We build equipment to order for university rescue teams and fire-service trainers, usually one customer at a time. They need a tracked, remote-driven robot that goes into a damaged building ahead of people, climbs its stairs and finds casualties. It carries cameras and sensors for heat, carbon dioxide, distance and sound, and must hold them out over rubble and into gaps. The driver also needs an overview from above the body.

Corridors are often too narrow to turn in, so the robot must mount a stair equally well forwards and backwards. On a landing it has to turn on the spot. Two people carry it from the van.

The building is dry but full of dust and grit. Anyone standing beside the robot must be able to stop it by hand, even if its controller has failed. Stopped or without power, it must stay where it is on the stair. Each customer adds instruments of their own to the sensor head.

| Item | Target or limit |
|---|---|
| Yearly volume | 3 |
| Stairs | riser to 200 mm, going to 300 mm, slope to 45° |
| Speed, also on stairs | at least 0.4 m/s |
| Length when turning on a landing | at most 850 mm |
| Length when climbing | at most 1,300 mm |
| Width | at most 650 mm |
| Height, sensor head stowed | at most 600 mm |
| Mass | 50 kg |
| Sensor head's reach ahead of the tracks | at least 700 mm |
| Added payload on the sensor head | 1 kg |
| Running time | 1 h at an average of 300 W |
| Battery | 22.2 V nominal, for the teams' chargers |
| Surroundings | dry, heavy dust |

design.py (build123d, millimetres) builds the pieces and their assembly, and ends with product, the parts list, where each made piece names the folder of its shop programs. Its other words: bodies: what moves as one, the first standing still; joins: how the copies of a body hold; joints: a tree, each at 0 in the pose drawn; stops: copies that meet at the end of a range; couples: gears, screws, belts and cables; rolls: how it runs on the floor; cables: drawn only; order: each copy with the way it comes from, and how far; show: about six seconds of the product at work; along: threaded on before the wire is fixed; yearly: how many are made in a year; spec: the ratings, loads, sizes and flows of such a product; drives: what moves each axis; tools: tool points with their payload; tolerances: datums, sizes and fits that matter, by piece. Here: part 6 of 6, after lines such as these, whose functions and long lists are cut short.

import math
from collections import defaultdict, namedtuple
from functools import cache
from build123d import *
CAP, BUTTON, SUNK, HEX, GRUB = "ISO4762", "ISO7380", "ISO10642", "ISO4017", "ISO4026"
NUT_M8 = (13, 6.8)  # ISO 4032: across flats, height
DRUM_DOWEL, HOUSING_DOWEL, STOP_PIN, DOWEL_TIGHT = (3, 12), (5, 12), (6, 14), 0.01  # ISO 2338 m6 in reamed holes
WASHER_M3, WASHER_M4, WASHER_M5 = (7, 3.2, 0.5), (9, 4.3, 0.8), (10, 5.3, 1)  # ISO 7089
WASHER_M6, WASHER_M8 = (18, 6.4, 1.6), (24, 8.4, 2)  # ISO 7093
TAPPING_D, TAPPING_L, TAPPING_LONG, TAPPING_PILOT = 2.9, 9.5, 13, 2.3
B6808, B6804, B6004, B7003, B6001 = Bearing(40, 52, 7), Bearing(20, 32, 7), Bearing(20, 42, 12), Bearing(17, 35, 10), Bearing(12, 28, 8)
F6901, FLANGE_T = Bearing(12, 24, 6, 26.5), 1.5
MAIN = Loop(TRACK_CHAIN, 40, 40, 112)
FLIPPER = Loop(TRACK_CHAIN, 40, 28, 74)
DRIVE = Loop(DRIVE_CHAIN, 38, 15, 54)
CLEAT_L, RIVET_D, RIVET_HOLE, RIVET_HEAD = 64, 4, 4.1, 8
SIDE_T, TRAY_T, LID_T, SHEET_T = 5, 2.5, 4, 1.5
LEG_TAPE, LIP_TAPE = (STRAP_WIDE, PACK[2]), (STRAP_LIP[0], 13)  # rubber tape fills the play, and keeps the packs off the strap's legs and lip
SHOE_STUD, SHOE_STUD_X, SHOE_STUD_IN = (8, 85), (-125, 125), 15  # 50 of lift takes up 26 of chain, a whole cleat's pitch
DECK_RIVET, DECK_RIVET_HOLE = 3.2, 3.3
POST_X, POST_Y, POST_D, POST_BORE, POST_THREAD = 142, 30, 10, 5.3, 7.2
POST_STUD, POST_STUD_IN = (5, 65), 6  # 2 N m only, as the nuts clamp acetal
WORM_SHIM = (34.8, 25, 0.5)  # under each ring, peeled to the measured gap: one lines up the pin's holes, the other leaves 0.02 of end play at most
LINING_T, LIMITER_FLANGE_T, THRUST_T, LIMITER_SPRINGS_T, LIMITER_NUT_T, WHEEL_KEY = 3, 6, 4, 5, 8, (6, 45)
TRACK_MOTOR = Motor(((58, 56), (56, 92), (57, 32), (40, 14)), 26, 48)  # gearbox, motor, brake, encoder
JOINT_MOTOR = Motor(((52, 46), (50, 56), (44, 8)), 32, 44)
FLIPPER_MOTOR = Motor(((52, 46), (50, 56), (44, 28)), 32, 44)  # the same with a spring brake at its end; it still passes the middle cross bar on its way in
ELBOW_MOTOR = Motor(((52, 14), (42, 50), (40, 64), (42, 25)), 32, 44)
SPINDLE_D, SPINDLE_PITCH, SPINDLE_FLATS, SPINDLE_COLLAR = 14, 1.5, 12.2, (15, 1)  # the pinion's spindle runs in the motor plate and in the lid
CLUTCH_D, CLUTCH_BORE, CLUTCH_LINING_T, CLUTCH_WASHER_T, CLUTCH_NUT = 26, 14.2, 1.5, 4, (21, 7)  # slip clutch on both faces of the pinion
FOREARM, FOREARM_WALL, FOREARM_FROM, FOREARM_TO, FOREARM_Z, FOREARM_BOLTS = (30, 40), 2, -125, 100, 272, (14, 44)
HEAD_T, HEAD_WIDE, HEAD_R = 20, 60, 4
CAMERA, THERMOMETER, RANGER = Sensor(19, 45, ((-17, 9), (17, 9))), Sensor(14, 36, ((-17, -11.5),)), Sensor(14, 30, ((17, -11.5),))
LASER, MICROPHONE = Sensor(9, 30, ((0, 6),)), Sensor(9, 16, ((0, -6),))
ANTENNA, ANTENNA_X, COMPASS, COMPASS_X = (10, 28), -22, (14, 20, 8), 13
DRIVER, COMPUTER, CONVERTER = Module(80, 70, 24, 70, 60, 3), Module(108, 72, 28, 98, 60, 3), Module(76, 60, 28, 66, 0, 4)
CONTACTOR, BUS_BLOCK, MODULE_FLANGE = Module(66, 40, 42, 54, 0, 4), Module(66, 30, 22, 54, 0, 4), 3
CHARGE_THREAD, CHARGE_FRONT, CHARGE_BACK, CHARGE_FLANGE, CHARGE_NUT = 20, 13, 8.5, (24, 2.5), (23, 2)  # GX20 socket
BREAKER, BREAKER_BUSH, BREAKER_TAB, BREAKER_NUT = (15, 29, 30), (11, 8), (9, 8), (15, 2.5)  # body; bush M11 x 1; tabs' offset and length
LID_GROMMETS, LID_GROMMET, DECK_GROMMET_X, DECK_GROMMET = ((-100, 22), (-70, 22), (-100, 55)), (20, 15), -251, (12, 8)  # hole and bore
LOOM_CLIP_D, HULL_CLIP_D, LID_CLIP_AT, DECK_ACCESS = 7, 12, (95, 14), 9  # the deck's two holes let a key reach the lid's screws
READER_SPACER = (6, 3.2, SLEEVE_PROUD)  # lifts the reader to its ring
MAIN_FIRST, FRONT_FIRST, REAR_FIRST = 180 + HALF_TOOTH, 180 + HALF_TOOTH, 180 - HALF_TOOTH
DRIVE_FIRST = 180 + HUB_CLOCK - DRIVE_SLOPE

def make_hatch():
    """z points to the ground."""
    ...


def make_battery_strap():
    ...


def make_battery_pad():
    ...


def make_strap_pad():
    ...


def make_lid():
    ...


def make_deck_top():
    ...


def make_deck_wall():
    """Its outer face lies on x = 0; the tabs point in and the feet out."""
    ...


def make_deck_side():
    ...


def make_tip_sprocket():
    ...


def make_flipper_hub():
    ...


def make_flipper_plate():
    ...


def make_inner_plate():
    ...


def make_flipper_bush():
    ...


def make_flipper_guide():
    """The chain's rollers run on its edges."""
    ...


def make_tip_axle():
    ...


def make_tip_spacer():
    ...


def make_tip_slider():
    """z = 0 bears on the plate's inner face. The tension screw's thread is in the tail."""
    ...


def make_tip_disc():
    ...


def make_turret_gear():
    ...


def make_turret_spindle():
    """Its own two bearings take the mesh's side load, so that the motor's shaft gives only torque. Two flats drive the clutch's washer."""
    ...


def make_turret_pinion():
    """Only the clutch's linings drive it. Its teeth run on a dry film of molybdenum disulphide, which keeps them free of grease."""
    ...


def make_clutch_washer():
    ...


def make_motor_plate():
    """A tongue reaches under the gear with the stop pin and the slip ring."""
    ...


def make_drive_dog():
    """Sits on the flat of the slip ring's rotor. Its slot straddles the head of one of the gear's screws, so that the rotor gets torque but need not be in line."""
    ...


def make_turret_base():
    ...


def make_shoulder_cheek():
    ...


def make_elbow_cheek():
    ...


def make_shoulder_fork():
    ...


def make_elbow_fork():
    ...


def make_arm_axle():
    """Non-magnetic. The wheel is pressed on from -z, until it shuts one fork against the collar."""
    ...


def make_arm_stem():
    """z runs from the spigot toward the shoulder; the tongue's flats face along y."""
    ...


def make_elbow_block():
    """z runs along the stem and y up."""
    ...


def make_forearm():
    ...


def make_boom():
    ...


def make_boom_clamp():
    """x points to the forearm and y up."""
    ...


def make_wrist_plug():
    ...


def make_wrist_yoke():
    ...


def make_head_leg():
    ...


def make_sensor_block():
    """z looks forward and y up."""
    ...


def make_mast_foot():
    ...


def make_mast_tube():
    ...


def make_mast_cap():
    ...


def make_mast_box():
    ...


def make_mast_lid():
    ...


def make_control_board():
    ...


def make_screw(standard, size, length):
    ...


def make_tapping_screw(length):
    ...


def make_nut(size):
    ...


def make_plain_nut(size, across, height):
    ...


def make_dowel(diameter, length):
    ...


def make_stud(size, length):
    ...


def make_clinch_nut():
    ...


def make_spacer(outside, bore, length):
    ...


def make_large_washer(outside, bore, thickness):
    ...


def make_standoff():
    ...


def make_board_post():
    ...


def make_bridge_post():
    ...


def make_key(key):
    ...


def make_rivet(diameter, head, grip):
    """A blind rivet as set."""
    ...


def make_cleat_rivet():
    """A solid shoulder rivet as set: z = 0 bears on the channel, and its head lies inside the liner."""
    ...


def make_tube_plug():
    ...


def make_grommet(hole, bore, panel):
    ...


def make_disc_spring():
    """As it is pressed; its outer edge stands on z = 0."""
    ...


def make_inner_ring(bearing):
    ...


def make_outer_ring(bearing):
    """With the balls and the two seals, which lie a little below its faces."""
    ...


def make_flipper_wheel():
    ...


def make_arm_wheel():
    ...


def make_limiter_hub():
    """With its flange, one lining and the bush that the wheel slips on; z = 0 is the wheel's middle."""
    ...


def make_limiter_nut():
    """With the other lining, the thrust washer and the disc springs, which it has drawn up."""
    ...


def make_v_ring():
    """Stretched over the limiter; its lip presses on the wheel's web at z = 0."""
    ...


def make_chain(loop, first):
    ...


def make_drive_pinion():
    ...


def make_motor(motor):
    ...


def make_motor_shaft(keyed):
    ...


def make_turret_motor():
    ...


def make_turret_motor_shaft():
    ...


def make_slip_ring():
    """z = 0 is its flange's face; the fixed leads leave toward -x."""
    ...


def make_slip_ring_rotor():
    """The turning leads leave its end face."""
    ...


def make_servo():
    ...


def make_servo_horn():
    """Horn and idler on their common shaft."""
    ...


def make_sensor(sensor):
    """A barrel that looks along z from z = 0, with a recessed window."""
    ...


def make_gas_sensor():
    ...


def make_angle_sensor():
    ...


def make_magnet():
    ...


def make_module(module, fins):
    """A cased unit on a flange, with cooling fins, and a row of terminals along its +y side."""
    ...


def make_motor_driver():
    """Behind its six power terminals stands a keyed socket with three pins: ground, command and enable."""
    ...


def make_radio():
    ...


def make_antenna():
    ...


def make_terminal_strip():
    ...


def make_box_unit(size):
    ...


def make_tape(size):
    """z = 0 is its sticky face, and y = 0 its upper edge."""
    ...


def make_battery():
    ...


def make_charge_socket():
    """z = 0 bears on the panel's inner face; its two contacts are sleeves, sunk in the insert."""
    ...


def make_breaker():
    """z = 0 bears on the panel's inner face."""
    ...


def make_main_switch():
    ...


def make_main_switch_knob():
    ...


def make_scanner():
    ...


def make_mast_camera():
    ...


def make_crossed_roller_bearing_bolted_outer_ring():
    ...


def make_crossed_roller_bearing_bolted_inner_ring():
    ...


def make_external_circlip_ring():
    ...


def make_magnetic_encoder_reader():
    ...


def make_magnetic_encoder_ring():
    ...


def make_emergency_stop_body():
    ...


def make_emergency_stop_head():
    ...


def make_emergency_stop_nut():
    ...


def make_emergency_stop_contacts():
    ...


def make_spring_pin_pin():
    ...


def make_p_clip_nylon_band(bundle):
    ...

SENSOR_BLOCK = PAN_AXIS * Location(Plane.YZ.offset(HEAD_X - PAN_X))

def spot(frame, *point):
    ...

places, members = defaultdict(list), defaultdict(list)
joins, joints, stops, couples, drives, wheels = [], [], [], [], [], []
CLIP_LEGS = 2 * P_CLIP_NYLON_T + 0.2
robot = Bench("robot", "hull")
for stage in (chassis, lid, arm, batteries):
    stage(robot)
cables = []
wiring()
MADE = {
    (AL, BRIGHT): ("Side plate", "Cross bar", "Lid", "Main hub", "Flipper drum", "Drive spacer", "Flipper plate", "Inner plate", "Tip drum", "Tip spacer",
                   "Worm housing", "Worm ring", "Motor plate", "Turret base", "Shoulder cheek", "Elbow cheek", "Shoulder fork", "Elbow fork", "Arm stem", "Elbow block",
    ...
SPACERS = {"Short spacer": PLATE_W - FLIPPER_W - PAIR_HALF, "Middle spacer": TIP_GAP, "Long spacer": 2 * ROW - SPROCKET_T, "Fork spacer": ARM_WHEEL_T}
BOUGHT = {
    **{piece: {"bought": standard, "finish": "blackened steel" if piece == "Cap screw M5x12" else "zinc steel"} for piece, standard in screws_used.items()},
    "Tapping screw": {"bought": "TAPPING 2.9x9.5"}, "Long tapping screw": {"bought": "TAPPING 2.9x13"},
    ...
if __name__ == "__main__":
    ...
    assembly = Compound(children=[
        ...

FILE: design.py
        *[at * make_tip_axle() for at in places["Tip axle"]],  # Tip axle
        *[at * make_tip_sprocket() for at in places["Tip sprocket"]],  # Tip sprocket
        *[at * make_tip_slider() for at in places["Tip slider"]],  # Tip slider
        *[at * make_inner_plate() for at in places["Inner plate"]],  # Inner plate
        *[at * make_flipper_bush() for at in places["Flipper bush"]],  # Flipper bush
        *[at * make_flipper_plate() for at in places["Flipper plate"]],  # Flipper plate
        *[at * make_flipper_hub() for at in places["Flipper hub"]],  # Flipper hub
        *[at * make_flipper_guide() for at in places["Flipper guide"]],  # Flipper guide
        *[at * make_tip_spacer() for at in places["Tip spacer"]],  # Tip spacer
        *[at * make_tip_disc() for at in places["Tip disc"]],  # Tip disc
        *[at * make_lid() for at in places["Lid"]],  # Lid
        *[at * make_turret_gear() for at in places["Turret gear"]],  # Turret gear
        *[at * make_motor_plate() for at in places["Motor plate"]],  # Motor plate
        *[at * make_drive_dog() for at in places["Drive dog"]],  # Drive dog
        *[at * make_turret_pinion() for at in places["Turret pinion"]],  # Turret pinion
        *[at * make_turret_spindle() for at in places["Turret spindle"]],  # Turret spindle
        *[at * make_clutch_washer() for at in places["Clutch washer"]],  # Clutch washer
        *[at * make_control_board() for at in places["Control board"]],  # Control board
        *[at * make_mast_foot() for at in places["Mast foot"]],  # Mast foot
        *[at * make_deck_top() for at in places["Deck top"]],  # Deck top
        *[at * make_deck_wall() for at in places["Deck wall"]],  # Deck wall
        *[at * make_deck_side() for at in places["Deck side"]],  # Deck side
        *[at * make_mast_tube() for at in places["Mast tube"]],  # Mast tube
        *[at * make_mast_cap() for at in places["Mast cap"]],  # Mast cap
        *[at * make_mast_box() for at in places["Mast box"]],  # Mast box
        *[at * make_mast_lid() for at in places["Mast lid"]],  # Mast lid
        *[at * make_turret_base() for at in places["Turret base"]],  # Turret base
        *[at * make_arm_axle() for at in places["Arm axle"]],  # Arm axle
        *[at * make_shoulder_fork() for at in places["Shoulder fork"]],  # Shoulder fork
        *[at * make_arm_stem() for at in places["Arm stem"]],  # Arm stem
        *[at * make_elbow_block() for at in places["Elbow block"]],  # Elbow block
        *[at * make_shoulder_cheek() for at in places["Shoulder cheek"]],  # Shoulder cheek
        *[at * make_elbow_fork() for at in places["Elbow fork"]],  # Elbow fork
        *[at * make_elbow_cheek() for at in places["Elbow cheek"]],  # Elbow cheek
        *[at * make_forearm() for at in places["Forearm"]],  # Forearm
        *[at * make_boom_clamp() for at in places["Boom clamp"]],  # Boom clamp
        *[at * make_boom() for at in places["Boom"]],  # Boom
        *[at * make_sensor_block() for at in places["Sensor block"]],  # Sensor block
        *[at * make_head_leg() for at in places["Head leg"]],  # Head leg
        *[at * make_wrist_yoke() for at in places["Wrist yoke"]],  # Wrist yoke
        *[at * make_wrist_plug() for at in places["Wrist plug"]],  # Wrist plug
        *[at * make_hatch() for at in places["Hatch"]],  # Hatch
        *[at * make_battery_pad() for at in places["Battery pad"]],  # Battery pad
        *[at * make_battery_strap() for at in places["Battery strap"]],  # Battery strap
        *[at * make_strap_pad() for at in places["Strap pad"]],  # Strap pad
        *[at * make_inner_ring(B6804) for at in places["Bearing 6804 inner ring"]],  # Bearing 6804 inner ring
        *[at * make_outer_ring(B6804) for at in places["Bearing 6804 outer ring"]],  # Bearing 6804 outer ring
        *[at * make_inner_ring(B6004) for at in places["Bearing 6004 inner ring"]],  # Bearing 6004 inner ring
        *[at * make_outer_ring(B6004) for at in places["Bearing 6004 outer ring"]],  # Bearing 6004 outer ring
        *[at * make_motor(TRACK_MOTOR) for at in places["Track motor"]],  # Track motor
        *[at * make_motor_shaft(True) for at in places["Track motor shaft"]],  # Track motor shaft
        *[at * make_spacer(*WASHER_M5) for at in places["Washer M5"]],  # Washer M5
        *[at * make_drive_pinion() for at in places["Drive pinion"]],  # Drive pinion
        *[at * make_bridge_post() for at in places["Bridge post"]],  # Bridge post
        *[at * make_stud(*SHOE_STUD) for at in places["Shoe stud"]],  # Shoe stud
        *[at * make_plain_nut(SHOE_STUD[0], *NUT_M8) for at in places["Nut M8"]],  # Nut M8
        *[at * make_clinch_nut() for at in places["Clinch nut"]],  # Clinch nut
        *[at * make_motor_driver() for at in places["Motor driver"]],  # Motor driver
        *[at * make_spacer(*READER_SPACER) for at in places["Reader spacer"]],  # Reader spacer
        *[at * make_magnetic_encoder_reader() for at in places["Encoder reader"]],  # Encoder reader
        *[at * make_key(WHEEL_KEY) for at in places["Wheel key"]],  # Wheel key
        *[at * make_limiter_hub() for at in places["Limiter hub"]],  # Limiter hub
        *[at * make_limiter_nut() for at in places["Limiter nut"]],  # Limiter nut
        *[at * make_v_ring() for at in places["Limiter seal"]],  # Limiter seal
        *[at * make_flipper_wheel() for at in places["Flipper wheel"]],  # Flipper wheel
        *[at * make_arm_wheel() for at in places["Arm wheel"]],  # Arm wheel
        *[at * make_spring_pin_pin() for at in places["Worm pin"]],  # Worm pin
        *[at * make_spacer(*WORM_SHIM) for at in places["Worm shim"]],  # Worm shim
        *[at * make_dowel(*HOUSING_DOWEL) for at in places["Housing dowel"]],  # Housing dowel
        *[at * make_dowel(*STOP_PIN) for at in places["Stop pin"]],  # Stop pin
        *[at * make_magnetic_encoder_ring() for at in places["Encoder ring"]],  # Encoder ring
        *[at * make_inner_ring(B7003) for at in places["Bearing 7003 inner ring"]],  # Bearing 7003 inner ring
        *[at * make_outer_ring(B7003) for at in places["Bearing 7003 outer ring"]],  # Bearing 7003 outer ring
        *[at * make_motor(JOINT_MOTOR) for at in places["Joint motor"]],  # Joint motor
        *[at * make_motor_shaft(False) for at in places["Joint motor shaft"]],  # Joint motor shaft
        *[at * make_motor(FLIPPER_MOTOR) for at in places["Flipper motor"]],  # Flipper motor
        *[at * make_motor_shaft(False) for at in places["Flipper motor shaft"]],  # Flipper motor shaft
        *[at * make_module(CONTACTOR, 0) for at in places["Contactor"]],  # Contactor
        *[at * make_module(BUS_BLOCK, 0) for at in places["Bus block"]],  # Bus block
        *[at * make_nut(4) for at in places["Nut M4"]],  # Nut M4
        *[at * make_module(CONVERTER, 5) for at in places["Converter"]],  # Converter
        *[at * make_breaker() for at in places["Main fuse"]],  # Main fuse
        *[at * make_plain_nut(BREAKER_BUSH[0], *BREAKER_NUT) for at in places["Fuse nut"]],  # Fuse nut
        *[at * make_breaker() for at in places["Logic fuse"]],  # Logic fuse
        *[at * make_breaker() for at in places["Charge fuse"]],  # Charge fuse
        *[at * make_charge_socket() for at in places["Charge socket"]],  # Charge socket
        *[at * make_plain_nut(CHARGE_THREAD, *CHARGE_NUT) for at in places["Charge nut"]],  # Charge nut
        *[at * make_emergency_stop_body() for at in places["Stop button body"]],  # Stop button body
        *[at * make_emergency_stop_head() for at in places["Stop button head"]],  # Stop button head
        *[at * make_emergency_stop_nut() for at in places["Stop button nut"]],  # Stop button nut
        *[at * make_emergency_stop_contacts() for at in places["Stop button contacts"]],  # Stop button contacts
        *[at * make_main_switch() for at in places["Main switch"]],  # Main switch
        *[at * make_main_switch_knob() for at in places["Main switch knob"]],  # Main switch knob
        *[at * make_inner_ring(B6808) for at in places["Bearing 6808 inner ring"]],  # Bearing 6808 inner ring
        *[at * make_outer_ring(B6808) for at in places["Bearing 6808 outer ring"]],  # Bearing 6808 outer ring
        *[at * make_dowel(*DRUM_DOWEL) for at in places["Drum dowel"]],  # Drum dowel
        *[at * make_external_circlip_ring() for at in places["Circlip"]],  # Circlip
        *[at * make_chain(DRIVE, DRIVE_FIRST) for at in places["Drive chain"]],  # Drive chain
        *[at * make_chain(MAIN, MAIN_FIRST) for at in places["Main chain"]],  # Main chain
        *[at * make_cleat_rivet() for at in places["Cleat rivet"]],  # Cleat rivet
        *[at * make_inner_ring(B6001) for at in places["Bearing 6001 inner ring"]],  # Bearing 6001 inner ring
        *[at * make_outer_ring(B6001) for at in places["Bearing 6001 outer ring"]],  # Bearing 6001 outer ring
        *[at * make_spacer(POST_D, POST_BORE, SPACERS["Short spacer"]) for at in places["Short spacer"]],  # Short spacer
        *[at * make_stud(*POST_STUD) for at in places["Flipper stud"]],  # Flipper stud
        *[at * make_spacer(POST_D, POST_BORE, SPACERS["Long spacer"]) for at in places["Long spacer"]],  # Long spacer
        *[at * make_spacer(POST_D, POST_BORE, SPACERS["Middle spacer"]) for at in places["Middle spacer"]],  # Middle spacer
        *[at * make_large_washer(*WASHER_M6) for at in places["Large washer M6"]],  # Large washer M6
        *[at * make_large_washer(*WASHER_M8) for at in places["Large washer M8"]],  # Large washer M8
        *[at * make_chain(FLIPPER, REAR_FIRST) for at in places["Rear chain"]],  # Rear chain
        *[at * make_chain(FLIPPER, FRONT_FIRST) for at in places["Front chain"]],  # Front chain
        *[at * make_crossed_roller_bearing_bolted_outer_ring() for at in places["Turret bearing outer ring"]],  # Turret bearing outer ring
        *[at * make_crossed_roller_bearing_bolted_inner_ring() for at in places["Turret bearing inner ring"]],  # Turret bearing inner ring
        *[at * make_standoff() for at in places["Standoff"]],  # Standoff
        *[at * make_turret_motor() for at in places["Turret motor"]],  # Turret motor
        *[at * make_turret_motor_shaft() for at in places["Turret motor shaft"]],  # Turret motor shaft
        *[at * make_slip_ring() for at in places["Slip ring"]],  # Slip ring
        *[at * make_slip_ring_rotor() for at in places["Slip ring rotor"]],  # Slip ring rotor
        *[at * make_spacer(CLUTCH_D, CLUTCH_BORE, CLUTCH_LINING_T) for at in places["Clutch lining"]],  # Clutch lining
        *[at * make_disc_spring() for at in places["Disc spring"]],  # Disc spring
        *[at * make_plain_nut(SPINDLE_D, *CLUTCH_NUT) for at in places["Clutch nut"]],  # Clutch nut
        *[at * make_grommet(*LID_GROMMET, LID_T) for at in places["Lid grommet"]],  # Lid grommet
        *[at * make_grommet(*DECK_GROMMET, LID_T) for at in places["Lead grommet"]],  # Lead grommet
        *[at * make_board_post() for at in places["Board post"]],  # Board post
        *[at * make_module(COMPUTER, 6) for at in places["Computer"]],  # Computer
        *[at * make_grommet(*DECK_GROMMET, SHEET_T) for at in places["Deck grommet"]],  # Deck grommet
        *[at * make_rivet(DECK_RIVET, 2 * DECK_RIVET, 2 * SHEET_T) for at in places["Deck rivet"]],  # Deck rivet
        *[at * make_radio() for at in places["Radio"]],  # Radio
        *[at * make_antenna() for at in places["Antenna"]],  # Antenna
        *[at * make_terminal_strip() for at in places["Terminal strip"]],  # Terminal strip
        *[at * make_box_unit(COMPASS) for at in places["Compass"]],  # Compass
        *[at * make_mast_camera() for at in places["Mast camera"]],  # Mast camera
        *[at * make_tapping_screw(TAPPING_L) for at in places["Tapping screw"]],  # Tapping screw
        *[at * make_scanner() for at in places["Laser scanner"]],  # Laser scanner
        *[at * make_tapping_screw(TAPPING_LONG) for at in places["Long tapping screw"]],  # Long tapping screw
        *[at * make_magnet() for at in places["Magnet"]],  # Magnet
        *[at * make_nut(5) for at in places["Nut M5"]],  # Nut M5
        *[at * make_inner_ring(F6901) for at in places["Bearing F6901 inner ring"]],  # Bearing F6901 inner ring
        *[at * make_outer_ring(F6901) for at in places["Bearing F6901 outer ring"]],  # Bearing F6901 outer ring
        *[at * make_angle_sensor() for at in places["Angle sensor"]],  # Angle sensor
        *[at * make_motor(ELBOW_MOTOR) for at in places["Elbow motor"]],  # Elbow motor
        *[at * make_motor_shaft(False) for at in places["Elbow motor shaft"]],  # Elbow motor shaft
        *[at * make_p_clip_nylon_band(LOOM_CLIP_D) for at in places["Loom clip"]],  # Loom clip
        *[at * make_p_clip_nylon_band(HULL_CLIP_D) for at in places["Hull clip"]],  # Hull clip
        *[at * make_p_clip_nylon_band(HULL_CLIP_D) for at in places["Turret clip"]],  # Turret clip
        *[at * make_spacer(*WASHER_M4) for at in places["Washer M4"]],  # Washer M4
        *[at * make_spacer(*WASHER_M3) for at in places["Washer M3"]],  # Washer M3
        *[at * make_nut(3) for at in places["Nut M3"]],  # Nut M3
        *[at * make_spacer(POST_D, POST_BORE, SPACERS["Fork spacer"]) for at in places["Fork spacer"]],  # Fork spacer
        *[at * make_tube_plug() for at in places["Tube plug"]],  # Tube plug
        *[at * make_rivet(RIVET_D, RIVET_HEAD, CLIP_LEGS + FOREARM_WALL) for at in places["Clip rivet"]],  # Clip rivet
        *[at * make_sensor(CAMERA) for at in places["Camera"]],  # Camera
        *[at * make_sensor(THERMOMETER) for at in places["Thermometer"]],  # Thermometer
        *[at * make_sensor(RANGER) for at in places["Range sensor"]],  # Range sensor
        *[at * make_sensor(LASER) for at in places["Laser pointer"]],  # Laser pointer
        *[at * make_sensor(MICROPHONE) for at in places["Microphone"]],  # Microphone
        *[at * make_gas_sensor() for at in places["Gas sensor"]],  # Gas sensor
        *[at * make_servo() for at in places["Servo"]],  # Servo
        *[at * make_servo_horn() for at in places["Servo horn"]],  # Servo horn
        *[at * make_battery() for at in places["Battery"]],  # Battery
        *[at * make_tape(LEG_TAPE) for at in places["Leg tape"]],  # Leg tape
        *[at * make_tape(LIP_TAPE) for at in places["Lip tape"]],  # Lip tape
        *[at * make_screw(BUTTON, 3, 5) for at in places["Button screw M3x5"]],  # Button screw M3x5
        *[at * make_screw(BUTTON, 3, 6) for at in places["Button screw M3x6"]],  # Button screw M3x6
        *[at * make_screw(BUTTON, 3, 8) for at in places["Button screw M3x8"]],  # Button screw M3x8
        *[at * make_screw(BUTTON, 3, 12) for at in places["Button screw M3x12"]],  # Button screw M3x12
        *[at * make_screw(BUTTON, 4, 6) for at in places["Button screw M4x6"]],  # Button screw M4x6
        *[at * make_screw(BUTTON, 4, 8) for at in places["Button screw M4x8"]],  # Button screw M4x8
        *[at * make_screw(BUTTON, 4, 10) for at in places["Button screw M4x10"]],  # Button screw M4x10
        *[at * make_screw(BUTTON, 4, 12) for at in places["Button screw M4x12"]],  # Button screw M4x12
        *[at * make_screw(BUTTON, 5, 10) for at in places["Button screw M5x10"]],  # Button screw M5x10
        *[at * make_screw(BUTTON, 5, 12) for at in places["Button screw M5x12"]],  # Button screw M5x12
        *[at * make_screw(BUTTON, 5, 16) for at in places["Button screw M5x16"]],  # Button screw M5x16
        *[at * make_screw(BUTTON, 8, 16) for at in places["Button screw M8x16"]],  # Button screw M8x16
        *[at * make_screw(CAP, 3, 12) for at in places["Cap screw M3x12"]],  # Cap screw M3x12
        *[at * make_screw(CAP, 3, 16) for at in places["Cap screw M3x16"]],  # Cap screw M3x16
        *[at * make_screw(CAP, 4, 12) for at in places["Cap screw M4x12"]],  # Cap screw M4x12
        *[at * make_screw(CAP, 4, 20) for at in places["Cap screw M4x20"]],  # Cap screw M4x20
        *[at * make_screw(CAP, 4, 25) for at in places["Cap screw M4x25"]],  # Cap screw M4x25
        *[at * make_screw(CAP, 5, 12) for at in places["Cap screw M5x12"]],  # Cap screw M5x12
        *[at * make_screw(CAP, 5, 35) for at in places["Cap screw M5x35"]],  # Cap screw M5x35
        *[at * make_screw(CAP, 5, 40) for at in places["Cap screw M5x40"]],  # Cap screw M5x40
        *[at * make_screw(CAP, 5, 95) for at in places["Cap screw M5x95"]],  # Cap screw M5x95
        *[at * make_screw(HEX, 5, 16) for at in places["Hex bolt M5x16"]],  # Hex bolt M5x16
        *[at * make_screw(HEX, 6, 16) for at in places["Hex bolt M6x16"]],  # Hex bolt M6x16
        *[at * make_screw(HEX, 6, 45) for at in places["Hex bolt M6x45"]],  # Hex bolt M6x45
        *[at * make_screw(GRUB, 3, 5) for at in places["Set screw M3x5"]],  # Set screw M3x5
        *[at * make_screw(GRUB, 4, 6) for at in places["Set screw M4x6"]],  # Set screw M4x6
        *[at * make_screw(GRUB, 5, 6) for at in places["Set screw M5x6"]],  # Set screw M5x6
        *[at * make_screw(GRUB, 5, 10) for at in places["Set screw M5x10"]],  # Set screw M5x10
        *[at * make_screw(SUNK, 4, 10) for at in places["Sunk screw M4x10"]],  # Sunk screw M4x10
        *[at * make_screw(SUNK, 4, 12) for at in places["Sunk screw M4x12"]],  # Sunk screw M4x12
        *[at * make_screw(SUNK, 4, 25) for at in places["Sunk screw M4x25"]],  # Sunk screw M4x25
        *[at * make_screw(SUNK, 4, 30) for at in places["Sunk screw M4x30"]],  # Sunk screw M4x30
        *[at * make_screw(SUNK, 5, 12) for at in places["Sunk screw M5x12"]],  # Sunk screw M5x12
    ])

product = {
    "name": "Tracked stair-climbing rescue robot",
    "yearly": 3,
    "pieces": {**{name: {"folder": name.lower().replace(" ", "_"), "material": material, "finish": finish} for (material, finish), names in MADE.items() for name in names}, **BOUGHT},
    "bodies": {"hull": members["hull"], **members},
    "joins": joins,
    "joints": sorted(joints, key=lambda joint: ("hull", "front flippers", "rear flippers", "turret", "shoulder", "elbow", "head tilt").index(joint["on"])),
    "stops": stops,
    "couples": couples,
    "drives": drives,
    "rolls": {"along": [1, 0, 0], "wheels": wheels, "driven_by": "right track"},
    # There is no gripper: the payload is what the head may carry besides its own sensors
    "tools": [{"on": "Sensor block-1", "at": list(spot(SENSOR_BLOCK, 0, 0, HEAD_T)), "payload_kg": 1}],
    "cables": cables,
    "order": robot.steps,
    # Each pair is screwed up on the bench, a worm's with its mesh set. Its dowel holes are then drilled and reamed through both, and it is kept as a pair
    "tolerances": {"together": [*[["Worm housing", plate] for plate in ("Side plate", "Shoulder cheek", "Elbow cheek")], ["Main hub", "Flipper drum"]]},
    "show": [
        {"move": {"right track": 200, "left track": 200, "front flippers": 25}, "seconds": 1.2},
        {"move": {"shoulder": 100, "elbow": 115, "head tilt": -25}, "seconds": 1.5},
        {"move": {"turret": 55, "head pan": 50, "head tilt": -50}, "seconds": 1},
        {"move": {"turret": -45, "head pan": -50, "front flippers": -20, "rear flippers": 12}, "seconds": 1.2},
        {"move": {"turret": 0, "shoulder": 0, "elbow": 0, "head tilt": 0, "head pan": 0, "front flippers": 0, "rear flippers": 0}, "seconds": 1.5},
    ],
    "spec": {
        "grams": 50000,
        "volts": 22.2,
        "watts": 300,
        "run_hours": 1,
    },
}
